**Kick-off: transportable load bank**

Our hire customers look after standby generators at hospitals and data centres. They must prove each set at full load without using the building's own consumers. They need a containerised resistive load bank, which turns a generator's whole output into hot air. We expect to build 40 a year.

- **Load:** any 400 V three-phase set up to 1,800 kW, continuously, adjustable in steps of 2 kW or finer.
- **Generator cables:** up to six single-core 240 mm² cables per phase, 31 to 35 mm across, with M12 lugs up to 42 mm wide, plus one neutral and one earth cable of the same size. Short circuit 30 kA, 63 kA peak.
- **Own supply:** one 400 V, 63 A five-pole CEE connection.
- **Transport:** closed, at most 4.5 x 2.4 x 2.4 m and 4.5 t. It locks onto a trailer with ISO 1161 twistlocks at 3,840 x 1,970 mm centres. The depot forklift lifts it from a long side with tines of 200 x 75 mm.
- **Site:** outdoors, in rain, up to 40 °C. Controls and switchgear to IP54. Whatever is opened for running must hold in gusts of 30 m/s.
- **People:** hot air leaves at least 1.8 m above the ground. No finger can reach live or moving parts through the air openings. Any grille that can be stepped on carries 100 kg.
- **Faults:** lost cooling air, or an opened door to live parts, must take the load off, even if a switching device sticks.
- **Service:** a failed resistor or air mover is changed on site with hand tools.
- **Cost:** works cost of €90,000 at most, and no more than €25,000 of special tooling in total.

Processes and suppliers are open.

The designer's answer:

**How much load, how much air**

Generator sets are often tested at 10% overload, which makes 1,980 kW of the 1,800. I design for 2,000 kW. At 400 V that is 2,000,000 / (1.732 x 400) = 2,887 A. With an air rise of 80 K it needs 2,000 / (1.2 x 1.005 x 80) = 21 m³/s. On a 40 °C day the exhaust is then at about 120 °C.

**Where the hot air can leave**

Blowing straight across the box is the simplest path. But the outlet must lie above 1.8 m, which leaves 0.6 m under the height limit. Over 4.5 m of length that is 2.7 m², enough for the air. The resistors would then lie over the switchgear, in a room only 1.6 m high.

Upward flow wins. Four ducts of 660 x 796 mm stand in pairs at the ends and discharge through the roof. Between the bulkheads a switch room 2.2 m long runs to full height. Four hinged lids shut the outlets, and eight flaps low in the walls shut the inlets.

**Fans in the cold air**

Fans at the roof would draw air evenly through the resistors, but their motors would sit at 120 °C. I put them under the ducts, in ambient air: four catalogue axial fans, each 5.25 m³/s at 700 Pa with a 7.5 kW motor. An axial fan delivers a ring of air, so the deck above each has 100 slots of 19 x 132 mm. Air passes them at 5.25 / 0.251 = 21 m/s. The 260 Pa spent there shares it out over the duct.

Each chamber draws through 0.63 m² of screen slots, 10 mm wide.

**Ribbon for the bulk, sheathed elements for the kilowatts**

Catalogue sheathed elements are robust, but a tray of twelve gives 40 kW. For 1,800 kW that is 45 trays. Even at the height limit the four stacks hold 28.

Open ribbon gives 100 kW a tray. Each phase needs 400² / 100,000 = 1.6 ohms: 17.75 m of FeCrAl strip, 27 x 0.6 mm. Its two faces give off 33,333 W / 9,590 cm² = 3.5 W/cm². I expect 420 to 500 °C, still to be tested. The strip runs to and fro between fluted ceramic cheeks, with a mica guide at mid-span. The three layers are staggered by 7 mm, so that none stands in the wake of those below.

Ribbon fails for small steps: 1 kW needs 160 ohms a phase, or 1.8 km of that strip. So 24 sheathed elements in two trim trays make the last 50 kW. With nineteen trays of 100 kW and one of 50 kW, the steps are nine of 200 kW, then 100, 50, 20, 10, 10, 5, 2, 2 and 1. They reach every kilowatt up to 2,000.

**Bringing 2,887 A to twenty trays**

Each end takes half the load, so each phase has two feed bars, one toward each end. A copper bar of 100 x 10 mm carries 1,443 A at 1.44 A/mm², or 1.98 across its bolt holes. A 63 kA peak pushes the side bars apart with 2 x 10⁻⁷ x 0.87 x 63,000² / 0.185 = 3.7 kN per metre. Glass-laminate supports and braces hold them.

Each ribbon tray draws 144 A at most, through its own 200 A fuses and contactor. The generator's cables enter through a stainless plate with 20 ports of 46 mm, which pass the lugs. A rubber sheet behind it is squeezed onto the cables.

**Taking the load off**

Air pressure, exhaust heat, upright lids, the four end doors, the ladder door and the cable flap are all sensed in one safety loop. If it opens, all load steps drop and the fans run on. The break contacts of the twenty load contactors and of the trim steps' eight small ones form a second loop. If one of these stays in, a relay opens the generator's own breaker through a trip line.

**A box that is lifted, climbed and rained on**

The frame is welded hollow section with 2 to 4 mm sheet, which keeps the mass down. Cast corner fittings carry the twistlock apertures. From the long sides, fork pockets of 244 x 94 mm run right across.

An open lid in a 30 m/s gust takes about 551 Pa x 0.80 m² x 1.2 = 530 N at 456 mm from its hinge. Its stay acts at 147 mm and so sees 1.6 kN; I choose one that holds 4 kN. Under each outlet screen a 50 x 4 mm stainless bar runs to and fro on edge. If one leg of 776 mm takes all 100 kg, it sees 981 x 776 / 4 / 1,667 = 114 MPa. A bar of 40 mm would see 178 MPa, and under a man that is too near the 210 MPa yield of 304.

**Forty a year: blanks and bends**

The weather skin has seventeen different folded pans. Drawn pans would be seamless, but seventeen dies don't fit the tooling budget. They are laser cut and folded instead, with lapped corners welded tight. Most frame members are sawn section. All corrugated walls share one set of rolls.

Tools are kept for what needs them: pressed ceramics, at 800 trays a year, and steel-rule dies for thin rubber and mica. Ceramic parts are used as fired, so their seats have 1 mm of play. Copper bars are laser cut and left bare, and laminate is routed.

Fans, sheathed elements, fuse strips, contactors, controls, hinges, stays and latches are bought.

**Order of assembly**

Base, posts and walls are welded first, then bulkheads, decks and ducts, then the roof. The shell is painted. Fans slide into their cradles through the end openings, and finished trays follow from the ends. Gear panels are built on the bench and carried in through the ladder door. Bars, controls, guards, hatches and doors come last.

**Check against the brief**

- **Load and steps:** met by calculation, 2,000 kW in 1 kW steps; the hot run is to be tested. Continuous running isn't shown yet: besides the deck's 260 Pa, the losses of inlets, trays and outlets must be added up against the fans' 700 Pa.
- **Cables and own supply:** met in number and size; the seal round the thinnest cables, 31 mm in holes of 34, is to be tested. There are 20 ports for 20 cables, and four fans at 14 A plus 2 A of controls make 58 A.
- **Short circuit:** to be tested.
- **Size:** met, 4,020 x 2,120 x 2,152 mm over hinges and grab handle.
- **Mass:** estimated at 3.6 t; adding up the pieces gives about 3.95 t. Both are under 4.5 t, to be weighed.
- **Twistlocks and forks:** met in size; a lift at full mass is to be tested. The fittings are smaller than freight fittings, so this is no stackable freight container. The end sills have no fork openings: pockets there would reach only 1.12 m, too short to lift the whole machine, and a driver who tried could tip it.
- **40 °C and IP54:** to be tested with the doors shut. With the control door open in rain, IP54 is missed: the control panel leaves gaps of 14.5 mm above and below it in its well. It needs a sealed frame, which isn't in the model yet. Rain also falls through the open lids onto the trays; their insulation when wet is to be tested. The room's 3 kW of losses warm its air by about 10 K at the filter fan's rated 900 m³/h.
- **Gusts:** the lid stays meet it by calculation; the lids' hinges and welds and the lighter flap stays are to be tested. Missed for the control door if it is left open while running, for it has no stay. It needs one like the lids', with its fixing and hinges worked out. The model that follows doesn't yet have it, and this holds up the machine's release.
- **Hot air:** met, it leaves upward at 2.06 m.
- **Fingers:** screen slots are 10 mm and filters close the louvres; to be tested with the probe.
- **Grilles:** met by calculation for a cold grille with the 50 mm bar, to be proof loaded. A boot of 250 x 100 mm rests on 19 of the screen's webs, 3 x 3 mm and 85 mm long, which see 981 / 19 x 85 / 8 / 4.5 = 122 MPa. A climber will step on the shut lids too, and they are 2 mm sheet, so each has four ribs of 50 x 20 x 2 mm. If one rib takes all 100 kg, it sees 981 x 832 / 4 / 1,670 = 122 MPa, about half the yield of S235. Between two ribs, 149 mm apart, a boot of 250 x 100 mm bends the sheet to 981 / 2 x (149 / 2 - 100 / 4) / 167 = 145 MPa; with the stay's rib alone, 669 mm of bare sheet would see over 900. The lids are to be proof loaded as well, above all at the ribs' ends, where only the sheet reaches the kerb.
- **Faults:** met by the two loops, but only where the generator's breaker has an undervoltage release wired to the trip line. Whether all sets have one is still to be asked of the buyer; any other set needs such a breaker in its cables. Lost air, an end door, the ladder door or the cable flap drops the whole load, and a stuck contactor of any step trips the generator. The eight small contactors of the trim steps are in that second loop because one that stuck outside it would leave up to 10 kW on. Behind the cable flap, a screwed clear pane guards the terminals as well. The control door has no switch, for it is opened to work the controls under load; the screwed control panel guards what lies behind it.
- **Service:** met with hand tools for the fans and all but the top trays, though a fan weighs 115 kg and also needs a lifting table. A fan passes its opening with 21 mm at each side, a tray with only 4 mm. The top tray of each stack lies close under the rail and gets its lugs before it slides in, so changing it on site is still to be tested.
- **Cost:** not costed. Folded pans, shared rolls and strip resistors serve it. The works cost against €90,000, and dies, rolls and casting patterns against €25,000, must be worked out before release.

There is no incoming isolator. The generator's breaker does that job, and fuses are changed only with the set stopped. A standby set can start by itself, so its breaker must also be padlocked open; one that takes no padlock needs a lockable isolator in its cables.

design.py (build123d, millimetres) builds the pieces and their assembly, and ends with product, the parts list, where each made piece names the folder of its shop programs. Its other words: bodies: what moves as one, the first standing still; joins: how the copies of a body hold; joints: a tree, each at 0 in the pose drawn; stops: copies that meet at the end of a range; loops: pins that close a linkage; followers: pushed along until they touch; order: each copy with the way it comes from, and how far; show: about six seconds of the product at work; carries: the load of its use; yearly: how many are made in a year; spec: the ratings, loads, sizes and flows of such a product; drives: what moves each axis; tools: tool points with their payload; harnesses: wires and cables with their ends, holds and runs, cut to length. Part 1 of 6:

FILE: design.py
"""Containerised resistive load bank, 2,000 kW at 400 V: two resistor chambers at each end, the switch room between them.

Whatever sits on a wall is drawn as seen from outside: X to the right, Y up, Z outward.
"""

import math
from collections import defaultdict, namedtuple
from functools import cache

from build123d import *


# ---- Shell
LENGTH, WIDTH, HEIGHT = 4000, 2100, 2100
PROUD = 5  # the corner fittings stand beyond the frame
SKIN_X, SKIN_Y = LENGTH / 2 - PROUD, WIDTH / 2 - PROUD
FRONT, RIGHT, REAR, LEFT = 0, 90, 180, 270
SIDES, ENDS = (FRONT, REAR), (LEFT, RIGHT)
THIN, SHEET, PLATE, THICK = 1.5, 2, 3, 4
ROOT_GAP = 0.2  # of a welded corner seam
EDGE_BREAK = 0.3  # of the cut edges that a hand meets
FITTING_X, FITTING_Y, FITTING_Z = 160, 130, 105
FITTING_WALL, FITTING_SOLE, FITTING_R, FITTING_NIP, FITTING_EYE, FITTING_DRAFT = 14, 28.5, 5, 20, 55.5, 1.1
FITTING_SIDE_HOLE, FITTING_END_HOLE = (58, 46), (60, 50)
TWISTLOCK_HOLE, TWISTLOCK_ROOM = (124.5, 63.5), 114  # ISO 1161 aperture and sole; a head 110 long turns behind it
BAY_X, BAY_Y = LENGTH / 2 - FITTING_X, WIDTH / 2 - FITTING_Y  # half the room between the posts
POST_T = 4
SILL_TOP, SILL_H, SILL_D, SILL_T = 165, 150, 100, 5
INNER_X, INNER_Y = SKIN_X - SILL_D, SKIN_Y - SILL_D
FORK_W, FORK_H, FORK_Z, FORK_SIDE, FORK_END, FORK_PLAY = 250, 100, 90, 745, 750, 0.4
TUNNEL_W, TUNNEL_H = 260, 110
FLOOR_Z = 155
JOIST_W, JOIST_H, JOIST_T = 50, 100, 5
JOIST_PITCH, END_JOIST_X = 290, 1520
DRAIN_D, DRAIN_X, DRAIN_Y = 20, 250, 450
TUBE, TUBE_T, TRANSOM_H = 50, 3, 40
END_TUBE, END_RAIL_H = 60, 40
EAVES = 2060
WALL_TOP, ROOM_Y = EAVES - TUBE, SKIN_Y - TUBE
DOOR_MULLION_X, BULK_MULLION_X = 545, 1125
MID_BAY_X, MID_BAY_W = (DOOR_MULLION_X + BULK_MULLION_X) / 2, BULK_MULLION_X - DOOR_MULLION_X - TUBE
OUT_BAY_W = BAY_X - BULK_MULLION_X - TUBE / 2
OUT_BAY_X = BAY_X - OUT_BAY_W / 2
END_BAY_W = BAY_Y - END_TUBE / 2
CHAMBER_Y = BAY_Y - END_BAY_W / 2
DOOR_BAY_W = 2 * DOOR_MULLION_X - TUBE
SIDE_HATCH_TOP, END_HATCH_TOP, LOUVRE_TOP = 977, 1015, 615
WAVE_PITCH, WAVE_SLOPE, WAVE_CREST, WAVE_VALLEY, WAVE_SHIFT = 295, 70, 6, 43, 69
BLADES, BLADE_PITCH, BLADE_FIRST = 6, 73, 3
BLADE_LINE = [(0, -10), (19, -10), (76, -56), (90, -56)]  # up, out
VENT_D, VENT_X, VENT_CUT, VENT_BEZEL, VENT_FAN = 32, -90, (292.4, 292.4), (322, 322), 250
HIGH_BLADES, HIGH_LOUVRE_FOOT, HIGH_VENT_SHIFT = 5, 1620, 4  # the switch room's air leaves under the roof, at the rear
VENT_W, RAIL_TONGUE, MULLION_TONGUE = MID_BAY_W + 4 * TUBE_T, 10, 1.5
NICHE_D, NICHE_TOP, INLET_X, INLET_Z, INLET_HOLE, INLET_SCREWS = 110, 525, -110, 380, 80, [(x, y) for x in (-45, 45) for y in (-45, 45)]
OUTER_STOP_Z, OUTER_STOP_HOLE, STOP_CLIPS = 1300, 22.5, (1180, 950, 720)
TRIP_X, TRIP_Z = 110, 450  # socket for the trip line to the generator's breaker
BEACON_X, BEACON_Z, BEACON_HOLES, BEACON_LEAD = -10, 1798, 50, (15, 1853)  # seat for a warning lamp
EARTH_X, EARTH_Z, EARTH_W, EARTH_H, EARTH_T, EARTH_BOLTS = 847, 318, 50, 105, 25, [(0, -25), (0, 25)]
ROOF_IN, ROOF_Z = 8, EAVES + PLATE
BOW_X = 375
BULK_X = 1107  # the bulkhead's face in the switch room
RUNG, RUNG_T, RUNGS, RUNG_PITCH = 20, 2, 5, 295
GRAB_X, GRAB_Y, GRAB_TOP = 135, 885, 2152
GRAB_PAD_L, GRAB_PAD_W, GRAB_PAD_T = 360, 80, 5
GRAB_LEG_L = GRAB_TOP - RUNG - ROOF_Z - GRAB_PAD_T

# ---- Leaves, their seals and hardware
GAP, LEAF_D = 3, 20
SEAL_T, SEAL_W, SEAL_SQUEEZE = 6, 12, 2
LIP_AT = LEAF_D + SEAL_T - SEAL_SQUEEZE
LIP_BACK, LIP_W, STAY_LIP_W = LIP_AT + SHEET, 15, 45
SCREEN_BACK, SLOT_W, SLOT_L, SLOT_WEB, SLOT_BRIDGE = 48, 10, 120, 2.5, 5
SEAT_T, SEAT_W = 8, 44
Hatch = namedtuple("Hatch", "name w h flap_w flap_h flap_up hinge_x side_screws top_screws")
SIDE_HATCH = Hatch("Side", OUT_BAY_W, SIDE_HATCH_TOP - SILL_TOP, 590, 660, 21, 167, (322, 237), (246, 380))
END_HATCH = Hatch("End", END_BAY_W, END_HATCH_TOP - SILL_TOP, 780, 704, -8, 263, (415, 251), (340, 398))
HINGE_D, HINGE_HALF, HINGE_PIN, HINGE_OUT = 14, 52, 8, 8
LATCH_UP, DISH_W, DISH_H, DISH_D = 92, 94, 76, 14
DISH_RIM = [(-61, -51), (61, -51), (61, 48), (0, 76), (-61, 48)]
KEY_UP = 57
SPINDLE_D, CAM_T, CAM_W, CAM_RAMP, LATCH_CAM, LOCK_CAM = 10, 4, 18, (5, 3), 87, 55
STAY_SHUT, STAY_STROKE, STAY_TUBE = 400, 195, 330
Stay = namedtuple("Stay", "name tube bore rod pin eye sheet foot up")  # eye, foot: their widths; up: the pin over the foot's sole
FLAP_STAY, LID_STAY = Stay("Stay", 14, 11, 7, 6, 8, 2, 22, 11), Stay("Lid stay", 22, 17, 12, 10, 14, 3, 28, 16)
FLAP_STAY_ARM, FLAP_STAY_IN, LID_STAY_ARM, LID_STAY_IN = 180, 29, 158, 52
END_DOOR_FOOT = END_HATCH_TOP + END_TUBE
END_DOOR_H = EAVES - END_RAIL_H - END_DOOR_FOOT
END_DOOR_Z = END_DOOR_FOOT + END_DOOR_H / 2
END_HINGE_Y, LOCK_X, LOCK_Y, LOCK_D = 310, -384, 300, 22

# ---- Ladder door
DOOR_W, DOOR_H, DOOR_Z, DOOR_IN, DOOR_GAP = 900, 1648, 1090, 43, 5
DOOR_D, DOOR_LIP_W = 40, 18
DOOR_LIP_AT = DOOR_D + SEAL_T - SEAL_SQUEEZE
LADDER_W, LADDER_H, LADDER_D = 290, 1500, 95
LADDER_PLAY = 0.8  # of the rungs in the leaf's opening, for the scatter of saw and laser
STRAP_X, STRAP_Y, STRAP_OUT = 482, 596, 22
STRAP_SCREWS, BUTT_SCREWS = [(-78, 24), (-78, -24), (-174, 0)], [(1, 41), (1, -41)]
LEVER_X, LEVER_OUT, LEVER_L = -445, 40, 255
RELEASE_X, RELEASE_D, RELEASE_ROD, RELEASE_SLEEVE, RELEASE_STROKE, LEVER_UNDER = 70, 30, 10, 30, 40, 28
LEVER_SCREWS, KEEPER_SCREWS = [(x, y) for x in (65, 135) for y in (-27, 27)], [(-38, 27), (-38, -27)]
LEAF_SCREWS, SURROUND_SCREWS = ([(STRAP_X + x, s * STRAP_Y + y) for s in (-1, 1) for x, y in hinge] + [(LEVER_X + x, y) for x, y in latch]
                                for hinge, latch in ((STRAP_SCREWS, LEVER_SCREWS), (BUTT_SCREWS, KEEPER_SCREWS)))
DATA_AT, DATA_W, DATA_H, DATA_T = (-270, 336), 200, 150, 1
DATA_RIVETS = [(x, y) for x in (-92, 92) for y in (-67, 67)]

# ---- Rear bay: control door, terminal door and cable entry, one under the other
REAR_IN, CONTROL_Z, CONTROL_BACK, CABLE_FLAP_Z = 12, 1505, 70, 700
CABLE_HATCH = END_HATCH._replace(name="Cable", flap_w=560, flap_h=780, hinge_x=170)  # it lies on its side, and swings like a door
WELL_W, WELL_H, WELL_D, DESK_W, DESK_H, DESK_FOOT, DESK_RIM = END_BAY_W - 2 * GAP, END_DOOR_H - 2 * GAP, 138, 790, 905, 30, 15
DESK_SCREWS = [(i * (DESK_W + DESK_FOOT) / 2, y) for i in (-1, 1) for y in (-330, 330)]
DESK_GROMMET_D, DESK_GROMMET_X, DESK_GROMMET_IN, DESK_BUNDLE_D = 32, 340, 106, 22
BUTTON_HOLE, METER_CUT, DISPLAY_CUT = 22.4, (92.4, 92.4), (192.4, 138.4)  # 22 mm hole; cutout 92
METER_AT, DISPLAY_AT, STOP_AT, MODE_AT, RESET_AT = (-220, 170), (30, 170), (270, 170), (-220, -10), (270, -10)
KEYPAD_AT, KEYPAD_CUT, KEY_PITCH = (0, -200), (278.4, 138.4), 33  # a lit key for each load step, fans on, fans off and master load
TERMINAL_BLOCKS = (-40, 40)  # the display's supply and bus, and its channels; the shorting block's sides toward meter and transformers
DATA_SOCKETS, BUZZER_AT = [(-220, 340), (-140, 340)], (270, 340)  # RS232 and RS485
SHORTING_AT, SHORTING_CUT, EARTH_STUD_AT = (30, -10), (138.4, 45.4), (-260, -260)
COVER_W, COVER_H, COVER_LAP = 680, 490, 30  # the pane before the terminals
COVER_SCREWS = [(i * (COVER_W - COVER_LAP) / 2, j * (COVER_H - COVER_LAP) / 2) for i in (-1, 1) for j in (-1, 1)]
CLEAT_Z, CLEAT_L, CLEAT_H, CLEAT_LAP, CLEAT_BASE_T, CLEAT_RUBBER_T, CLEAT_CAP_T = 310, 770, 160, 15, 8, 20, 10
PORTS, PORT_PITCH, PORT_D, PORT_GRIP = 10, 70, 46, 34  # two rows, for cables of 240 mm2, 31 to 35 across, with lugs to 42 wide
CLEAT_BOLT_L = 45

# ---- Roof lids
LID, LID_D, LID_TOP, LID_EDGE_X, LID_SEAM = 896, 40, 2136, 1098, 14
LID_X, LID_Y = LID_EDGE_X + LID / 2, (LID + LID_SEAM) / 2
LID_HINGE_X, HINGE_RAIL, KERB_W, KERB_L, LID_SQUEEZE = 300, 30, 868, 828, 1.5
KERB_TOP = LID_TOP - SHEET - SEAL_T + LID_SQUEEZE
LID_STOP_X, LID_STOP_W, LID_STOP_T, LID_STOP_H = 1055, 100, 20, 37.4
HOOK_X, HOOK_Y, HOOK_Z, PEG_UP, PEG_D, PEG_L = 1400, 945, 2096, 22, 12, 53
OUTLET_SLOT_L, OUTLET_WEB, BEARERS, BEARER_H, BEARER_R = 85, 3, 6, 50, 12
BEARER_PITCH, RIB_W, RIB_H, RIB_L = OUTLET_SLOT_L + SLOT_BRIDGE, 50, 20, 824

# ---- Chambers: fan, duct and trays
DECK_Z, DECK_RIM = 1040, 50
DECK_L = SKIN_X - END_TUBE - BULK_X - PLATE
DECK_X = BULK_X + PLATE + DECK_L / 2
DUCT_X, DUCT_L, DUCT_W, DUCT_FLANGE, OUTLET_LAP = 1500, 660, 796, 30, 8
SHIELD_T, SHIELD_GAP, SHIELD_BACK = 1, 25, 15
FAN_X, FAN_BORE, FAN_FLANGE, FAN_FLANGE_T, FAN_BOLTS = 1530, 636, (760, 700), 8, [(x, y) for x in (-355, 355) for y in (-200, 200)]
FAN_BOX_W, FAN_BOX_L, FAN_BOX_H, CRADLE_RIM, CRADLE_MOUTH, CRADLE_PLAY = 770, 710, 86, 40, 660, 1.5
SPREADER_X, SPREADER_SLOT, SPREADER_PITCH, SPREADER_SLOTS = 1540, (19, 132), (30, 144), (25, 4)  # they take about 250 Pa, and so share the air out over the whole tray
BLEED_Y, BLEED_SLOT, BLEED_XS = 925, (100, SLOT_W), [*range(1140, 1401, 16), *range(1780, 1901, 16)]
FAN_L, FAN_BELL, FAN_TIP, FAN_BLADES, FAN_HUB, FAN_HUB_L = 330, 45, 630, 8, 260, 80
MOTOR_D, MOTOR_L, MOTOR_TOP, MOTOR_SHAFT = 260, 390, -170, 38  # IEC frame 132 S, on two 6208 bearings
FAN_KW, FAN_RPM, FAN_Z, MOTOR_GLAND = 7.5, 2900, DECK_Z - THICK - FAN_BOX_H - CRADLE_PLAY, 210
TRAYS, TRAY_PITCH, TRAY_FOOT, TRAY_SEAM = 6, 150, 1100, 1
TRAY_LEVELS = [TRAY_FOOT + TRAY_PITCH * (k + 0.5) for k in range(TRAYS)]
TRAY_FRONT_W, TRAY_W, TRAY_H, TRAY_L, TRAY_RIM, TRAY_SCREW_X = 852, 790, 132, 580, 15, 415
LEDGE_L, LEDGE_OUT, LEDGES, TRAY_COLLAR = 40, 10, (-60, -220, -380, -540), 1.5
DUCT_H, DUCT_Z, STRIP_H = EAVES - DECK_Z, (DECK_Z + EAVES) / 2, TRAY_FOOT - DECK_Z

# ---- Load steps: the watts of each resistor in a tray, all in star
VOLTS = 400
FULL, HALF = [100_000 / 3] * 3, [50_000 / 3] * 3
COARSE_TRIM = [3333] * 12  # four groups of 10 kW; the first two make the step of 20 kW
FINE_TRIM = [w for w in (1667, 667, 667, 333) for _ in range(3)]  # steps of 5, 2, 2 and 1 kW
STACKS = {(LEFT, -1): [[]] + [FULL] * 5, (LEFT, 1): [[]] + [FULL] * 5,
          (RIGHT, -1): [FINE_TRIM] + [FULL] * 5, (RIGHT, 1): [COARSE_TRIM] + [FULL] * 4 + [HALF]}
LOAD_W = round(sum(sum(tray) for stack in STACKS.values() for tray in stack), -3)

# ---- Ribbons: one for each phase of a tray; they stand edge-on to air of 12 m/s and give off 3.5 W/cm2
RIBBON_HEAT, RESISTIVITY = 600, 1.46e-3  # degrees C at most; ohm mm of hot FeCrAl 25/5
RIBBON_W, RIBBON_T, RIBBON_TAIL, LAYER_PITCH = 27, 0.6, 12, 40
PHASE_OHMS = VOLTS**2 / sum(FULL)
RIBBON_L = PHASE_OHMS * RIBBON_W * RIBBON_T / RESISTIVITY  # from weld to weld
BENDS, BEND_R, PASS_L, GROWTH, FIRST_PASS = 24, 10.5, 708, 7, 42  # GROWTH: room at each end of a pass, which grows by 6
PASS_PITCH, LAYERS = 2 * BEND_R, [LAYER_PITCH * k for k in (1, 0, -1)]
STAGGER = [PASS_PITCH / 3 * k for k in (1, 0, -1)]  # no layer stands in the wake of the two below it
LAST_PASS = FIRST_PASS + BENDS * PASS_PITCH
NEAR_LOOPS, FAR_LOOPS = ([FIRST_PASS + BEND_R + PASS_PITCH * k for k in range(first, BENDS, 2)] for first in (0, 1))  # behind the front; near: on the pins' side
PIN_X, PIN_SHANK, PIN_FLATS, PIN_FOOT, PIN_SEAT, PIN_SHOULDER, PIN_STUD, PIN_END = 84, 19, 22, 39, 6, 14, 12, 54
PIN_RELIEF_D, PIN_RELIEF_L, PIN_CHAMFER = 9.6, 3, 1.2
TAIL_X, STAR_W = PIN_X + PIN_FLATS / 2, 40
STAR_X = round(RIBBON_L - BENDS * (PASS_L + math.pi * BEND_R) + TAIL_X - (math.pi / 2 - 1) * BEND_R)  # the star strap's near edge
BUSHING_W, BUSHING_H, BUSHING_T, SPIGOT_D, SPIGOT_L, CAP_TOP = 42, 122, 10, 28, 8, 20
PIN_NUT, PIN_NUT_H, PIN_WASHER_D = 18, 13, 28  # PIN_NUT_H: a nut with its washer
FIRED_PLAY = 1
CHEEK_L, CHEEK_H, CHEEK_T, POCKET_D, TENON_H, TENON_T = 560, 122, 28, 22, 40, 12
FRONT_TENON, REAR_TENON, CHEEK_LUG, CHEEK_LUG_OUT = 8, 31, 12, 13  # the rear tenon slides in the tray's back, and takes up the kiln's 1% either way
CHEEK_X, FINGER_W, FINGER_PITCH = PASS_L / 2 + BEND_R + GROWTH - POCKET_D, 5, 2 * PASS_PITCH / 3
GUIDE_L, GUIDE_T, GUIDE_PLAY, GUIDE_TOOTH, GUIDE_TENON = TRAY_L - THIN - 0.5, 3, 1.5, 5, 6

# ---- Sheathed elements of the seven small steps
ELEMENTS, ELEMENT_PITCH, ELEMENT_TILT = len(COARSE_TRIM), 62, 22
TRIM_L = 520  # short enough for the bends to stand in the air stream; no sheath gives off more than 4.9 W/cm2
SHEATH_D, LEG_SPAN, LEG_L, BUSH_D, STUD_D, LINK_AT = 20, 82, TRIM_L + 1, 22, 8, 27
FIN_D, FIN_T, FIN_FROM, FINS = 42, 0.8, 42, 39
FIN_PITCH = 12
STUD_X, STUD_Y = (LEG_SPAN / 2 * f(math.radians(ELEMENT_TILT)) for f in (math.sin, math.cos))
LINK_T, LINK_END, LINK_PLAY = 3, 12, 0.2
BARRIER_W, BARRIER_FOOT, BARRIER_ARCH = 16, 8, (22, 14)
FLANGE_W, FLANGE_STUD, SHOE_L, SHOE_OUT = 36, 12, 16, 4
CARRIER_L, CARRIER_W, CARRIER_T, CARRIER_R = 780, 130, 2, 5

# ---- Each chamber's guards, placed by their distance from the machine's long axis
SENSOR_D, SENSOR_GAP, SENSOR_NUT, SENSOR_NUT_T = 18, 3, 24, 4
DOOR_SENSOR_X, DOOR_SENSOR_Y, FLAG_Z, FLAG_W = 1900, 80, 1093, 30  # at the lock edge: the flag is off the sensor before the leaf is out of its frame
DECK_CLIPS, DECK_CLIP_X = (720, 480, 240), 1920
LID_SENSOR_X, LID_SENSOR_Y, LID_SENSOR_Z, SENSOR_L = 1064, 840, 2097, 95  # only the rim of an upright lid comes to lie over it
CUP_D, CUP_BORE, CUP_TOP, CUP_SKIN = 50, 30, 2099, 1.5
PRESSURE_Y, PRESSURE_THREAD, PRESSURE_D, PRESSURE_L, PRESSURE_GLAND, PROBE_L = 805, 10, 48, 48, 15, 45  # round, so that it turns clear of the deck as it is screwed in
PRESSURE_AT = (PRESSURE_Y - CHAMBER_Y, STRIP_H / 2)
STAT_Y, STAT_Z, STAT_THREAD, STAT_STEM, STAT_D, STAT_L = 700, 1997, 10, 6, 20, 45
ENTRY_SENSOR_AT = (-415, 790)  # on the ladder door
FLAP_SENSOR_AT = (358, -200)  # on the terminal frame, behind the cable flap's free edge

# ---- Ways of the leads
LEAD_D, LANE_PITCH, TIE_SLOT = 25, 30, (10, 5)  # a tray's three leads in trefoil
Conduit = namedtuple("Conduit", "bore d")
LEAD_CONDUIT, LOOP_CONDUIT, CONDUIT_BEYOND = Conduit(32, 43), Conduit(10, 14), 20  # from the bulkhead to beyond the side rack, no wire touches steel
LEAD_GRIP, TRIM_GRIP, LOOP_GRIP = 23, 19, 4.5  # the transits' holes, which stretch round the leads
TRANSIT_Y, TRANSIT_W, TRANSIT_T, TRANSIT_R, TRANSIT_FOOT = 935, 84, 5, 8, 1130
LOOP_Z, LOOP_D, LOOP_CLIPS = 1985, 5, (1850, 1550, 1250)  # the guards' cable, and its clips on the corner post
RACK_X, RACK_SPAN, RACK_D, RACK_EYE = 1590, 340, 64, 32
WING_TIES, WING_LANES = [950, *(z - 140 for z in TRAY_LEVELS[1:])], [60 + k * LANE_PITCH for k in range(TRAYS)]
TRAY_LEAD_OUT, LUG_REACH, TRIM_LUG_REACH, RISER_X, RISER_CLIP, RISER_TOP = 45, 170, 70, 770, 625, 850
CONTROL_TIE_X, CONTROL_LINK_X, CONTROL_ROWS = 35, 175, (285, 50, -70, -330)  # behind the control panel
FAN_CABLE_Z, GROMMET_D = 500, 20

# ---- Switch room
PANEL_W, PANEL_FOOT, PANEL_TOP, PANEL_RAIL = 2 * TRANSIT_Y - LEAD_D, 200, 1805, 40
PANEL_T, WING_FOOT, WING_D = 2.5, 810, WING_LANES[-1] + LANE_PITCH
PANEL_FOOT_W, PANEL_RAIL_L, PANEL_BOLTS = 1640, 1640, (-745, 0, 745)
PANEL_RAIL_Y, PANEL_RAIL_Z = 585, DECK_Z  # the rails stand upright; their middle bolts hold the panel between bars and contactors, where the fan deck backs the bulkhead
ADJUST = 10  # slots take up the welded shell's errors: upright in the gear panels, lengthwise in both legs of the side bars
PANEL_X = BULK_X - PANEL_RAIL - PANEL_T
BAR_W, BAR_T, BAR_R, BAR_PITCH, BAR_MID, BAR_TAIL = 100, 10, 15, 185, 1485, 690
SUPPORT_W, SUPPORT_L, SUPPORT_H, SUPPORT_TOP, SUPPORT_THREAD, SUPPORTS = 30, 520, 50, 90, 26, (-520, 0, 520)
GUARD_T, GUARD_W, GUARD_REAR, GUARD_THREAD = 5, 1400, 650, 18
SHROUD_FOOT, SHROUD_TOP, SHROUD_LIP, SHROUD_FLANGE = 1095, 1765, 25, 30  # the earthed steel under, behind and over the bars
SHROUD_H, SHROUD_Z = SHROUD_TOP - SHROUD_FOOT, (SHROUD_FOOT + SHROUD_TOP) / 2
SUPPORT_BOLTS = [(x, BAR_MID + s * BAR_PITCH / 2) for x in SUPPORTS for s in (-1, 1)]
BAR_FACE = THIN + SUPPORT_H + BAR_T
BAR_X = PANEL_X - BAR_FACE + BAR_T / 2
Phase = namedtuple("Phase", "name x y z")  # its terminal's x, its plane along the rear, its height
PHASES = [Phase("L1", 250, 800, BAR_MID + BAR_PITCH), Phase("L2", 80, 745, BAR_MID), Phase("L3", -90, 690, BAR_MID - BAR_PITCH)]
NEUTRAL_X, NEUTRAL_Y, NEUTRAL_TAB, NEUTRAL_BOLT = -260, 780, 110, 80
LAP_X, LAP = 340, 50
BAR_HOLE, BAR_HOLE_SPAN, BAR_END_HOLES = 13.5, 50, (20, 60)  # bar end 100
TERMINAL_Z, PACKER_BOLT, PACKER_L, LUG_COLUMNS = 620, 140, 170, (-75, -25, 25)  # a lug on each face of each column: six cables a phase
NUT_PLATE_L, NUT_PLATE_W, NUT_PLATE_T = 80, 40, 12
SHELF_Z, SHELF_T, SHELF_W, SHELF_D, SHELF_Y = 940, 20, 780, 260, 730
STAND_FLANGE, STAND_BOLT_X, STAND_BOLT_Y = 60, 355, 90
BRACE_FOOT, BRACE_HEEL, BRACE_BOLTS, BRACE_PLAY, ROUTER_R = 214, (1004, 1030), [(SHELF_Y, 400), (SHELF_Y, 880)], 2, 6
SHELF_FRONT, SHELF_REAR = SHELF_Y - SHELF_D / 2, SHELF_Y + SHELF_D / 2
BRACE_X, BRACE_REAR, BRACE_TIES = SHELF_W / 2 + SHELF_T, SKIN_Y - REAR_IN - WELL_D - 8, (340, 780)
PANE_SCREWS = (240, 740, 1240, 1740)
PANE_VENTS = [(30 * k, z) for k in range(-11, 12) for z in (1080, 1700)]
BAR_DUCT_L, BAR_DUCT_D, BAR_DUCT_SCREWS = PANEL_X - BRACE_X, SHELF_REAR - GUARD_REAR - GUARD_T, [(SHELF_REAR - 18, z) for z in (1120, 1740)]
DUCT_PANE_W, DUCT_PANE_SCREWS = 560, [(70, s * (SHROUD_H + SHROUD_LIP) / 2) for s in (-1, 1)]
EARTH_BAR_AT, EARTH_BAR_RISER, EARTH_BAR_END, EARTH_BAR_RISE = (-300, 655), 75, 195, 143
BOND_PAD_AT, BOND_BOLT_L, BOND_LOOP = (880, -PANEL_RAIL_Y - EARTH_BOLTS[0][1]), 20, 220
CT_W, CT_D, CT_H, CT_SCREW_Y = 144, 80, 50, 49
WAYS, WAY_PITCH, FEEDER_X = 10, 130, 660
WAY_XS = [WAY_PITCH * (k - (WAYS - 1) / 2) for k in range(WAYS)]
STRIP_TOP, STRIP_FOOT, STRIP_D, LEAD_MOUTH = 245, -385, 125, 15  # fuse strips for bars at 185
CLAW_W, CLAW_T, CLAW_ROOT, CLAW_REACH, CLAW_THROAT = 30, 6, 8, 20, 13  # the throat takes a bar of 10 and the spring behind it
CLAW_SPRING_W, CLAW_SPRING_T, CLAW_SPRING_R = 24, 0.8, 15
Strip = namedtuple("Strip", "w pole_pitch mouth")
NH1, NH00 = Strip(99, 32, LEAD_MOUTH), Strip(50, 16, 12)
CONTACTOR_Z, CONTACTOR_W, CONTACTOR_H, CONTACTOR_D, CONTACTOR_POLE_PITCH = 900, 108, 150, 132, 32
LEAD_OUT, WIRE_OUT = 120, 45  # out from the panel: the load leads and the small wiring
LANE_TOP, LANE_TIE, RACK_L, RACK_SCREW_Z = 690, 110, 1440, 580
COIL_TRUNK, UPPER_TRUNK, LOWER_TRUNK = TRUNKS = 750, FAN_CABLE_Z, 240
TRUNK_L, TRUNK_W, TRUNK_D, TRUNK_SLOT, TRUNK_SLOTS, TRUNK_BEAD = 1400, 60, 80, 22, 41, 0.6
ROW_SCREWS = (-650, 0, 650)
BOARD_W, BOARD_H, BOARD_T, BOARD_UP, BOARD_PLAY = 300, 107.5, 1.6, 7, 0.2  # for a rail carrier 108
STEP_RELAYS, FAN_RELAYS, PLUG_WAYS, PLUG_LOOP = 13, 2, 8, 30
PLUGS = {"J1": (-26, 44), "J2": (26, 44), "J3": (-26, -44), "J4": (26, -44), "J5": (114, 44)}  # to the coils; from the controller; supply and guards
FLOOR_TRUNK_Y, FLOOR_TRUNK_L, FLOOR_TRUNK_W, FLOOR_TRUNK_H, FLOOR_TIES = 900, 1640, 60, 16, (-450, -150, 150, 580)
RAIL_Z, RAIL_L, RAIL_FOOT, DEVICE_GAP = 370, 1400, 4, 0.5
Rail = namedtuple("Rail", "w trough h t hook screws")  # hook: how far a device reaches behind the upper lip
DEVICE_RAIL = Rail(35, 27, 7.5, 1, 1, ROW_SCREWS)  # DIN rail, IEC 60715 TH 35-7.5
CONTACTOR_RAIL = Rail(75, 50, 25, 2, 3, (-674, -337, 0, 337, 674))  # IEC 60715 TH 75-25
END_STOP_X, END_STOP_W, END_STOP_H, END_STOP_FOOT = WAYS * WAY_PITCH / 2, 45, 70, 40
END_CLAMP_W = 9.5
Device = namedtuple("Device", "w h d poles")  # poles: terminals at the top, and as many at the foot
DEVICES = {"Earth terminals": Device(48, 60, 68, 4), "Auxiliary breaker": Device(72, 85, 70, 4), "Control breaker": Device(36, 85, 70, 2),
           "Distribution block": Device(128, 90, 68, 16), "Control supply": Device(64, 100, 112, 4), "Controller": Device(200, 100, 80, 40),
           "Safety relay": Device(45, 100, 112, 8), "Motor breaker": Device(45, 90, 80, 3), "Small contactor": Device(45, 78, 88, 5),
           "Circuit protector": Device(54, 90, 80, 9), "Guard terminals": Device(36, 60, 68, 6), "Trip relay": Device(45, 90, 80, 8),
           "Fuse holder": Device(54, 80, 68, 3), "Board carrier": Device(BOARD_W + SHEET, BOARD_H + 5, 12, 0)}
STARTERS, SMALL_STEPS = ["Motor breaker", "Small contactor"] * 2, len(COARSE_TRIM + FINE_TRIM) // 3
RAIL_ROWS = {LEFT: ["Earth terminals", "Auxiliary breaker", *["Control breaker"] * 2, "Distribution block", *STARTERS, "Fuse holder", "Controller", *["Safety relay"] * 2,
                    "Guard terminals", "Circuit protector", "Control supply", "Trip relay"],
             RIGHT: ["Earth terminals", *STARTERS, "Guard terminals", *["Fuse holder"] * SMALL_STEPS, *["Small contactor"] * SMALL_STEPS]}
DEVICE_FIRST, TERMINAL_DEPTH, COIL_PITCH, COIL_POLES = 690, 8, 8, 6
COMB_H, COMB_FEED_H = 12, 24
CLEAR = {3: 3.4, 4: 4.5, 5: 5.5, 6: 6.6, 8: 9, 10: 11}
CORE, TAP_RUN_OUT, RIVET_HOLE, WASHER_T = {5: 4.2, 10: 8.5}, 5, 3.1, 3

LOW = (Align.CENTER, Align.CENTER, Align.MIN)
CUT = Mode.SUBTRACT
MIDDLE = [(0, 0)]


# ---------------------------------------------------------------- Features that many pieces share
def row(count, pitch):
    return [pitch * (k - (count - 1) / 2) for k in range(count)]


def pair(x, y):
    return [(-x, y), (x, y)]


def corners(x, y):
    return [(i * x, j * y) for i in (-1, 1) for j in (-1, 1)]


def block(w, h, z0, z1, at=MIDDLE, mode=Mode.ADD, r=0):
    """Rectangular pads or pockets from z0 up to z1."""
    with BuildSketch(Plane.XY.offset(z0)) as outline:
        with Locations(*at):
            RectangleRounded(w, h, r) if r else Rectangle(w, h)
    extrude(outline.sketch, z1 - z0, dir=(0, 0, 1), mode=mode)


def boss(d, z0, z1, at=MIDDLE, mode=Mode.ADD):
    with Locations(*[(x, y, z0) for x, y in at]):
        Cylinder(d / 2, z1 - z0, align=LOW, mode=mode)


def drill(d, z0, z1, at=MIDDLE):
    boss(d, z0, z1, at, CUT)


def slotted(d, plane, reach, at, rotation=0):
    """Long holes in which a bolt can be shifted."""
    with BuildSketch(plane) as slots:
        with Locations(*at):
            SlotCenterToCenter(ADJUST, d, rotation=rotation)
    extrude(slots.sketch, reach, both=True, mode=CUT)


def break_edges(part, rim=False):
    """Chamfers the openings of a plate's outer face."""
    face = part.faces().sort_by(Axis.Z)[-1]
    chamfer(face.edges() if rim else face.inner_wires().edges(), EDGE_BREAK)


def cross_pin(d, start, end, mode=Mode.ADD):
    """A round pin or hole between two points."""
    run = Vector(end) - Vector(start)
    with Locations(Plane(start, z_dir=run)):
        Cylinder(d / 2, run.length, align=LOW, mode=mode)


def flatted(flats, z0, z1, at=MIDDLE, mode=Mode.ADD, rotation=0):
    with BuildSketch(Plane.XY.offset(z0)) as outline:
        with Locations(*at):
            RegularPolygon(flats / 2, 6, major_radius=False, rotation=rotation)
    extrude(outline.sketch, z1 - z0, dir=(0, 0, 1), mode=mode)


def prism(points, plane, start, end, r=0, mode=Mode.ADD):
    """A polygon on a plane, drawn along that plane's normal."""
    with BuildSketch(plane.offset(start)) as outline:
        Polygon(*points, align=None)
        if r:
            fillet(outline.vertices(), r)
    extrude(outline.sketch, end - start, dir=plane.z_dir, mode=mode)


def turned(points):
    """A profile of (radius, z), revolved about Z."""
    with BuildSketch(Plane.XZ) as profile:
        Polygon(*points, align=None)
    revolve(profile.sketch, Axis.Z)


def fold(line, t, plane, length, inside=None):
    """A sheet t thick, folded along its middle line and centred on the plane; the inside radius is t unless given."""
    points, r = [Vector(p) for p in line], inside or t
    ways = [(b - a).normalized() for a, b in zip(points, points[1:])]
    left, right, bends = [], [], defaultdict(list)
    for p, before, after in zip(points, ways[:1] + ways, ways + ways[-1:]):
        mitre = Vector(0, 0, 1).cross(before + after) * (t / 2 / (1 + before.dot(after)))
        left.append(p + mitre)
        right.append(p - mitre)
        if abs(turn := before.cross(after).Z) > 1e-6:
            bends[r if turn > 0 else r + t].append(p + mitre)
            bends[r + t if turn > 0 else r].append(p - mitre)
    with BuildSketch(plane.offset(-length / 2)) as profile:
        Polygon(*right, *left[::-1], align=None)
        for radius, spots in bends.items():
            fillet([v for v in profile.vertices() if any((Vector(v) - s).length < 1e-4 for s in spots)], radius)
    extrude(profile.sketch, length, dir=plane.z_dir)


def pan(w, h, base, rim, t):
    """A sheet with four flanges: w x h outside, its outer face at z = base, the flanges' edges at z = rim."""
    z = base + math.copysign(t / 2, rim - base)
    for plane, across, along in ((Plane.XZ, w, h), (Plane.YZ, h, w)):
        u = (across - t) / 2
        fold([(-u, rim), (-u, z), (u, z), (u, rim)], t, plane, along - 4 * t)


def mitre(t):
    """How far the bend of a closed corner reaches on past the flat, at each of its angles."""
    return [(angle, (t - ROOT_GAP) * math.sin(math.radians(angle))) for angle in (0, 20, 45, 70, 90)]


def tub(w, h, base, rim, t):
    """A pan of the weather skin. Its bends are mitred and its flanges lap, so that each corner shuts on a seam, which is welded tight from end to end and dressed."""
    r, floor = 2 * t, Pos(0, 0, base) * Rot(180 * (rim < base), 0, 0)
    block(w - 2 * r, h - 2 * r, *sorted((base, base + math.copysign(t, rim - base))))
    for turn, half, out, lap in ((0, w / 2 - r, h / 2 - r, r), (90, h / 2 - r, w / 2 - r, t - ROOT_GAP)):
        with BuildPart(mode=Mode.PRIVATE) as flange:
            fold([(-t, t / 2 - r), (r - t / 2, t / 2 - r), (r - t / 2, abs(rim - base) - r)], t, Plane.YZ, 2 * (half + lap))
            block(2 * r, 2 * r, -r, 0, pair(half + r, -r), CUT)
            for s in (-1, 1):
                for angle, reach in mitre(t):
                    with BuildSketch(Plane.XY.rotated((angle - 90, 0, 0))):
                        with Locations((s * (half + reach + r), r)):
                            Rectangle(2 * r, 3 * t)
                loft(ruled=True, mode=CUT)
        with Locations(*[floor * Rot(0, 0, turn + side) * Pos(0, out, r) for side in (0, 180)]):
            add(flange.part)


def tube(plane, w, h, t, length):
    """A hollow section, centred on the plane."""
    with BuildSketch(plane.offset(-length / 2)) as profile:
        RectangleRounded(w, h, 2 * t)
        RectangleRounded(w - 2 * t, h - 2 * t, t, mode=CUT)
    extrude(profile.sketch, length, dir=plane.z_dir)


def screen(w, h, z, rim, border, t=THIN, slot_l=SLOT_L, web=SLOT_WEB):
    """A sheet of w x h on z with finger-safe air slots inside its border; its four flanges, if any, reach up to z = rim."""
    pitch_x, pitch_y, edge = SLOT_W + web, slot_l + SLOT_BRIDGE, 4 * t * (rim > z)
    with BuildSketch() as slot:
        Rectangle(SLOT_W, slot_l)
    with BuildSketch() as outline:
        Rectangle(w - edge, h - edge)
    slots = [place * slot.wire() for place in GridLocations(pitch_x, pitch_y, int((w - 2 * border) // pitch_x), int((h - 2 * border) // pitch_y))]
    with BuildPart() as p:
        if edge:
            pan(w, h, z, rim, t)
            block(w - edge, h - edge, z, z + t, mode=CUT)
        extrude(Pos(0, 0, z) * Face(outline.wire(), slots), t, dir=(0, 0, 1), clean=bool(edge))
    return p.part


def tie_slots(plane, spots, reach):
    """Pairs of slots for cable ties, to both sides of leads that run along the plane's X."""
    with BuildSketch(plane) as slots:
        with Locations(*sorted({(x, y + s * LANE_PITCH / 2) for x, y in spots for s in (-1, 1)})):
            Rectangle(*TIE_SLOT)
    extrude(slots.sketch, reach, both=True, mode=CUT)


def blind_thread(d, depth, start, inward):
    """A tapped hole; its core hole goes further."""
    start, inward = Vector(start), Vector(inward)
    cross_pin(d, start, start + inward * depth, CUT)
    cross_pin(CORE[d], start, start + inward * (depth + TAP_RUN_OUT), CUT)
    with Locations(Plane(start + inward * (depth + TAP_RUN_OUT), z_dir=inward)):
        Cone(CORE[d] / 2, 0, 0.3 * CORE[d], align=LOW, mode=CUT)


def beam(high, deep, length, t=TUBE_T):
    with BuildPart() as p:
        tube(Plane.YZ, high, deep, t, length)
    return p.part


def upright(size, length, t=TUBE_T):
    with BuildPart() as p:
        tube(Plane.XZ, size, size, t, length)
    return p.part


def ring(w, h, band, z0, z1):
    with BuildPart() as p:
        block(w, h, z0, z1)
        block(w - 2 * band, h - 2 * band, z0, z1, mode=CUT, r=3)
    return p.part


def collar(w, h, lip_at, side_lip, lip):
    """Lines an opening of w x h behind a plate, and ends in the lip that carries the seal."""
    with BuildPart() as p:
        tub(w + 2 * SHEET, h + 2 * SHEET, -lip_at - SHEET, -PLATE, SHEET)
        block(w - 2 * side_lip, h - 2 * lip, -lip_at - SHEET, -lip_at, mode=CUT, r=3)
    return p.part


def seal(w, h, lip_at):
    return ring(w - 4, h - 4, SEAL_W, -lip_at, SEAL_T - lip_at)


# ---------------------------------------------------------------- Base
def fitting_hollow(hand, beyond):
    """The room in a corner fitting with its three apertures, drawn so far beyond its faces. The end eye dips into the sole, and runs on into the twistlock's aperture."""
    with BuildPart() as swing_room:
        boss(TWISTLOCK_ROOM, FITTING_SOLE, FITTING_Z - FITTING_WALL - FITTING_R)
        fillet(swing_room.edges().filter_by(GeomType.CIRCLE), 3)
    with BuildPart() as p:
        block(FITTING_X - 2 * FITTING_WALL, FITTING_Y - 2 * FITTING_WALL, FITTING_SOLE, FITTING_Z - FITTING_WALL)
        fillet(p.edges().filter_by(Axis.Z) + p.edges().group_by(Axis.Z)[-1], FITTING_R)
        fillet(p.edges().group_by(Axis.Z)[0], 3)
        add(swing_room.part)
        with BuildSketch(Plane.XY.offset(-beyond)):
            SlotOverall(*TWISTLOCK_HOLE)
        extrude(amount=beyond + FITTING_SOLE)
        for origin, way, hole, depth in (((0, hand * (FITTING_Y / 2 + beyond)), (0, hand, 0), FITTING_SIDE_HOLE, FITTING_WALL),
                                         ((FITTING_X / 2 + beyond, 0), (1, 0, 0), FITTING_END_HOLE, FITTING_X / 2)):
            with BuildSketch(Plane((*origin, FITTING_EYE), x_dir=(0, 0, 1), z_dir=way)):
                SlotOverall(*hole)
            extrude(amount=-beyond - depth)
    return p.part


def fitting_body(hand):
    """Stands on its sole at z = 0; its outer faces are +X and, by hand, +Y or -Y. It is drafted both ways from the level of its eyes."""
    with BuildPart() as p:
        with BuildSketch(Plane.XY.offset(FITTING_EYE)) as waist:
            Rectangle(FITTING_X, FITTING_Y)
        extrude(waist.sketch, FITTING_Z - FITTING_EYE, taper=FITTING_DRAFT)
        extrude(waist.sketch, -FITTING_EYE, taper=FITTING_DRAFT)
        fillet([edge for edge in p.edges() if abs(edge.center().Z - FITTING_EYE) > 1], FITTING_R)
        split(bisect_by=Plane((FITTING_X / 2, hand * FITTING_Y / 2, FITTING_NIP), z_dir=(-1, -hand, 1)))
    return p.part


def corner_fitting(hand):
    with BuildPart() as p:
        add(fitting_body(hand))
        add(fitting_hollow(hand, 1), mode=CUT)
    return p.part


def make_corner_fitting_right():
    return corner_fitting(1)


def make_corner_fitting_left():
    with BuildPart() as p:
        add(mirror(corner_fitting(1), Plane.XZ, mode=Mode.PRIVATE))
    return p.part


def make_corner_post():
    """Its outer corner is the Z axis. Weathering steel"""
    m = -POST_T / 2
    x, y = BAY_X - SKIN_X - m, BAY_Y - SKIN_Y - m
    with BuildPart() as p:
        fold([(x, -TUBE), (x, m), (m, m), (m, y), (-END_TUBE, y)], POST_T, Plane.XY, HEIGHT - 2 * FITTING_Z)
    return p.part


def fork_holes(fork):
    return [(s * fork, FORK_Z - SILL_TOP + SILL_H / 2 + FORK_PLAY / 2) for s in (-1, 1)]


def sill(length, fork):
    with BuildPart() as p:
        tube(Plane.YZ, SILL_H, SILL_D, SILL_T, length)
        block(FORK_W + FORK_PLAY, FORK_H + FORK_PLAY, -SILL_D, SILL_D, fork_holes(fork), CUT, r=2 * TUBE_T)
    return p.part


def make_side_sill():
    return sill(2 * BAY_X, FORK_SIDE)


def make_end_sill():
    return beam(SILL_H, SILL_D, 2 * BAY_Y, SILL_T)  # closed, for the machine must not be lifted from its ends


def make_fork_sleeve():
    with BuildPart() as p:
        tube(Plane.XY, FORK_W, FORK_H, TUBE_T, SILL_D)
    return p.part


def tunnel(length):
    u, z = (TUNNEL_W - THICK) / 2, -THICK / 2
    with BuildPart() as p:
        fold([(-u, -TUNNEL_H), (-u, z), (u, z), (u, -TUNNEL_H)], THICK, Plane.XZ, length)
    return p.part


def make_cross_tunnel():
    return tunnel(2 * INNER_Y)


def make_end_tunnel():  # bears the plenum floor; the end sill shuts it
    return tunnel(INNER_X - FORK_SIDE - TUNNEL_W / 2)


def joist(length):
    with BuildPart() as p:
        block(JOIST_W, length, -JOIST_H, 0)
        block(JOIST_W, length, JOIST_T - JOIST_H, -JOIST_T, [(JOIST_T, 0)], CUT)
    return p.part


def make_room_joist():
    return joist(2 * INNER_Y)


def make_end_joist():
    return joist(2 * FORK_END - TUNNEL_W)


def make_room_floor():
    with BuildPart() as p:
        block(2 * BULK_MULLION_X, 2 * INNER_Y, -THICK, 0)
        drill(8, -THICK, 0, [(x, SHELF_Y + y) for x, y in corners(STAND_BOLT_X, STAND_BOLT_Y)])
    return p.part


def make_plenum_floor():  # rain that falls through the ducts drains here
    with BuildPart() as p:
        block(2 * INNER_Y, INNER_X - BULK_MULLION_X, 0, PLATE)
        drill(DRAIN_D, 0, PLATE, corners(DRAIN_Y, DRAIN_X))
    return p.part


# ---------------------------------------------------------------- Frame and walls
def make_side_mullion():
    return upright(TUBE, WALL_TOP - SILL_TOP)


def make_end_mullion():
    return upright(END_TUBE, EAVES - END_RAIL_H - SILL_TOP)


def make_side_transom():
    return beam(TRANSOM_H, TUBE, OUT_BAY_W)


def make_louvre_head():
    return beam(TRANSOM_H, TUBE, MID_BAY_W)


def make_end_transom():
    return beam(END_TUBE, END_TUBE, END_BAY_W)


def make_side_top_rail():
    return beam(TUBE, TUBE, 2 * BAY_X)


def make_end_top_rail():
    return beam(END_RAIL_H, END_TUBE, 2 * BAY_Y)


def make_roof_bow():
    return beam(TUBE, TUBE, 2 * ROOM_Y)

def corrugate(width, foot, valley=0, top=WALL_TOP):
    """A wall from foot to top, with the middle of one valley at x = valley."""
    flat = WAVE_PITCH / 2 - WAVE_SLOPE
    wave = [(flat / 2, WAVE_VALLEY), (flat / 2 + WAVE_SLOPE, WAVE_CREST), (1.5 * flat + WAVE_SLOPE, WAVE_CREST), (WAVE_PITCH - flat / 2, WAVE_VALLEY)]
    line = [(valley + k * WAVE_PITCH + x, -depth) for k in range(-3, 3) for x, depth in wave]
    line = [point for point in line if abs(point[0]) < width / 2]
    fold([(-width / 2, line[0][1]), *line, (width / 2, line[-1][1])], SHEET, Plane.XZ, top - foot)


def make_chamber_wall():
    with BuildPart() as p:
        corrugate(OUT_BAY_W, SIDE_HATCH_TOP + TRANSOM_H, -WAVE_SHIFT)
    return p.part


def make_room_wall():
    with BuildPart() as p:
        corrugate(MID_BAY_W, SILL_TOP)
    return p.part


def make_rear_louvre_wall():
    with BuildPart() as p:
        corrugate(MID_BAY_W, SILL_TOP, top=HIGH_LOUVRE_FOOT - TRANSOM_H)
    return p.part


def make_niche_wall():  # the outer stop button lies sheltered in its valley
    with BuildPart() as p:
        corrugate(MID_BAY_W, NICHE_TOP)
        drill(OUTER_STOP_HOLE, -TUBE, 0, [(0, OUTER_STOP_Z - (NICHE_TOP + WALL_TOP) / 2)])
    return p.part


def make_inlet_niche():  # the auxiliary supply is plugged in here, outside and away from the main terminals
    with BuildPart() as p:
        tub(MID_BAY_W, NICHE_TOP - SILL_TOP, -NICHE_D - PANEL_T, -PLATE, PANEL_T)
        with Locations((INLET_X, INLET_Z - (NICHE_TOP + SILL_TOP) / 2)):
            drill(INLET_HOLE, -NICHE_D - PANEL_T, -NICHE_D)
            drill(5, -NICHE_D - PANEL_T, -NICHE_D, INLET_SCREWS)
        drill(BUTTON_HOLE, -NICHE_D - PANEL_T, -NICHE_D, [(TRIP_X, TRIP_Z - (NICHE_TOP + SILL_TOP) / 2)])
    return p.part


def beacon_holes():
    middle = (LOUVRE_TOP + TRANSOM_H + WALL_TOP) / 2
    screws = [(BEACON_X + x, BEACON_Z - middle + y) for x, y in corners(BEACON_HOLES / 2, BEACON_HOLES / 2)]
    return [(5, screws), (14, [(BEACON_LEAD[0], BEACON_LEAD[1] - middle)])]


def make_front_louvre_wall():
    with BuildPart() as p:
        corrugate(MID_BAY_W, LOUVRE_TOP + TRANSOM_H)
        for d, points in beacon_holes():
            drill(d, -TUBE, 0, points)
    return p.part


def make_blind_grommet():
    with BuildPart() as p:
        turned([(0, -4), (7, -4), (8, -SHEET), (7, -SHEET), (7, 0), (11, 0), (10, 4), (5, 7), (0, 7)])
    return p.part


def make_louvre_blade():
    with BuildPart() as p:
        fold(BLADE_LINE, SHEET, Plane.YZ, MID_BAY_W)
    return p.part


def vent_box(high):  # behind a louvre
    with BuildPart() as p:
        tub(VENT_W, high, 0, -VENT_D, SHEET)
        block(*VENT_CUT, -SHEET, 0, [(VENT_X, 0)], CUT)
    return p.part


def make_vent_box():
    return vent_box(LOUVRE_TOP + TRANSOM_H / 2 - SILL_TOP)


def make_high_vent_box():
    """Two tongues carry its rim on over the round corners of top rail and mullion, so that it is welded tight all round"""
    high = WALL_TOP + TRANSOM_H / 4 - HIGH_LOUVRE_FOOT
    box = vent_box(high)
    with BuildPart() as p:
        add(box)
        block(MID_BAY_W - 2 * SHEET, SHEET, -VENT_D - RAIL_TONGUE, -VENT_D, [(HIGH_VENT_SHIFT, (high - SHEET) / 2)])
        block(SHEET, high - 4 * SHEET, -VENT_D - MULLION_TONGUE, -VENT_D, [((VENT_W - SHEET) / 2, 0)])
    return p.part


def make_exit_filter():
    with BuildPart() as p:
        snap_in_case(VENT_CUT, VENT_BEZEL, 22, 6)
        block(276, 16, -4, 6, [(0, y) for y in row(11, 25)], CUT)
    return p.part


def make_filter_fan():
    with BuildPart() as p:
        snap_in_case(VENT_CUT, VENT_BEZEL, 22, 6)
        block(VENT_FAN, VENT_FAN, 6, 106, r=12)
        drill(VENT_FAN - 14, 70, 106)
        boss(92, 70, 106)
        with Locations((0, 0, 102)), PolarLocations(0, 6, angular_range=180):
            Box(VENT_FAN - 10, 4, 4, align=LOW)
    return p.part


def make_earth_pad():
    with BuildPart() as p:
        block(EARTH_W, EARTH_H, 0, EARTH_T)
        drill(10, 0, EARTH_T, EARTH_BOLTS)
    return p.part


def make_earth_plate():
    with BuildPart() as p:
        block(EARTH_W, EARTH_H, 0, THICK, r=2)
        drill(CLEAR[10], 0, THICK, EARTH_BOLTS)
    return p.part


def make_door_surround():
    with BuildPart() as p:
        block(DOOR_BAY_W, WALL_TOP - SILL_TOP, -PLATE, 0, [(0, (WALL_TOP + SILL_TOP) / 2 - DOOR_Z)])
        block(DOOR_W + 2 * DOOR_GAP, DOOR_H + 2 * DOOR_GAP, -PLATE, 0, mode=CUT)
        break_edges(p)
        drill(6, -PLATE, 0, SURROUND_SCREWS)
    return p.part


def make_rear_panel():
    with BuildPart() as p:
        block(DOOR_BAY_W, WALL_TOP - SILL_TOP, -PLATE, 0, [(0, (WALL_TOP + SILL_TOP) / 2)])
        block(END_BAY_W, END_DOOR_H, -PLATE, 0, [(0, CONTROL_Z)], CUT)
        block(CABLE_HATCH.flap_h + GAP, CABLE_HATCH.flap_w + GAP, -PLATE, 0, [(0, CABLE_FLAP_Z)], CUT)
        block(CLEAT_L - 2 * CLEAT_LAP, CLEAT_H - 2 * CLEAT_LAP, -PLATE, 0, [(0, CLEAT_Z)], CUT, r=5)
        break_edges(p)
    return p.part


def make_bulkhead():
    with BuildPart() as p:
        block(2 * ROOM_Y, WALL_TOP - SILL_TOP, 0, PLATE, [(0, (WALL_TOP + SILL_TOP) / 2)])
        block(2 * INNER_Y, SILL_TOP - FLOOR_Z, 0, PLATE, [(0, (FLOOR_Z + SILL_TOP) / 2)])
        drill(LEAD_CONDUIT.d + 10, 0, PLATE, [at for z in TRAY_LEVELS for at in pair(TRANSIT_Y, z)])
        drill(LOOP_CONDUIT.d + 10, 0, PLATE, pair(TRANSIT_Y, LOOP_Z))
        drill(GROMMET_D, 0, PLATE, pair(CHAMBER_Y, FAN_CABLE_Z))
        drill(STAT_THREAD, 0, PLATE, pair(STAT_Y, STAT_Z))
    return p.part


def transit(trim):
    """A rubber sheet on the bulkhead. It closes on the leads themselves, ahead of their conduits, and silicone fills the gussets between them"""
    with BuildPart() as p:
        block(TRANSIT_W, WALL_TOP - TRANSIT_FOOT - 2, 0, TRANSIT_T, [(0, (WALL_TOP + TRANSIT_FOOT) / 2)], r=TRANSIT_R)
        drill(LEAD_GRIP, 0, TRANSIT_T, [(0, z) for z in TRAY_LEVELS[1:]])
        drill(LOOP_GRIP, 0, TRANSIT_T, [(0, LOOP_Z)])
        if trim:
            drill(TRIM_GRIP, 0, TRANSIT_T, [(0, TRAY_LEVELS[0])])
    return p.part


def make_left_transit():
    return transit(trim=False)


def make_right_transit():
    return transit(trim=True)


def make_cable_grommet():
    r = GROMMET_D / 2
    with BuildPart() as p:
        turned([(5.5, -7), (r - 1, -7), (r + 0.8, -PLATE), (r, -PLATE), (r, 0), (r + 3, 0), (r + 3, 3), (7.5, 12), (5.5, 12)])
    return p.part


def make_floor_trunk():  # the wiring from one gear panel to the other is tied on it, clear of the floor
    u, z = (FLOOR_TRUNK_W - SHEET) / 2, FLOOR_TRUNK_H - SHEET / 2
    with BuildPart() as p:
        fold([(-u, 0), (-u, z), (u, z), (u, 0)], SHEET, Plane.YZ, FLOOR_TRUNK_L)
        tie_slots(Plane.XY.offset(z), [(x, 0) for x in FLOOR_TIES], SHEET)
    return p.part


# ---------------------------------------------------------------- Roof
def make_room_roof():
    with BuildPart() as p:
        block(2 * BULK_MULLION_X, 2 * (SKIN_Y - ROOF_IN), 0, PLATE)
        drill(SENSOR_D, 0, PLATE, corners(LID_SENSOR_X, LID_SENSOR_Y))
    return p.part


def make_sensor_cup():
    """Welded all round over a lid's sensor, which is screwed in from the room and feels the lid through its non-magnetic top: no hole is open to the weather"""
    with BuildPart() as p:
        boss(CUP_D, 0, CUP_TOP - ROOF_Z)
        drill(CUP_BORE, 0, CUP_TOP - ROOF_Z - CUP_SKIN)
    return p.part


def make_chamber_roof():
    """From the seam over the bulkhead at y = 0 to the end, toward -Y."""
    length = SKIN_X - ROOF_IN - BULK_MULLION_X
    with BuildPart() as p:
        block(2 * (SKIN_Y - ROOF_IN), length, 0, PLATE, [(0, -length / 2)])
        block(2 * FITTING_Y, 2 * FITTING_X, 0, PLATE, [(s * WIDTH / 2, BULK_MULLION_X - LENGTH / 2) for s in (-1, 1)], CUT)
        block(DUCT_W - 2 * OUTLET_LAP, DUCT_L - 2 * OUTLET_LAP, 0, PLATE, [(s * CHAMBER_Y, BULK_MULLION_X - DUCT_X) for s in (-1, 1)], CUT, r=5)
    return p.part


def make_outlet_screen():
    return screen(DUCT_W, DUCT_L, 0, 0, OUTLET_LAP, PLATE, OUTLET_SLOT_L, OUTLET_WEB)
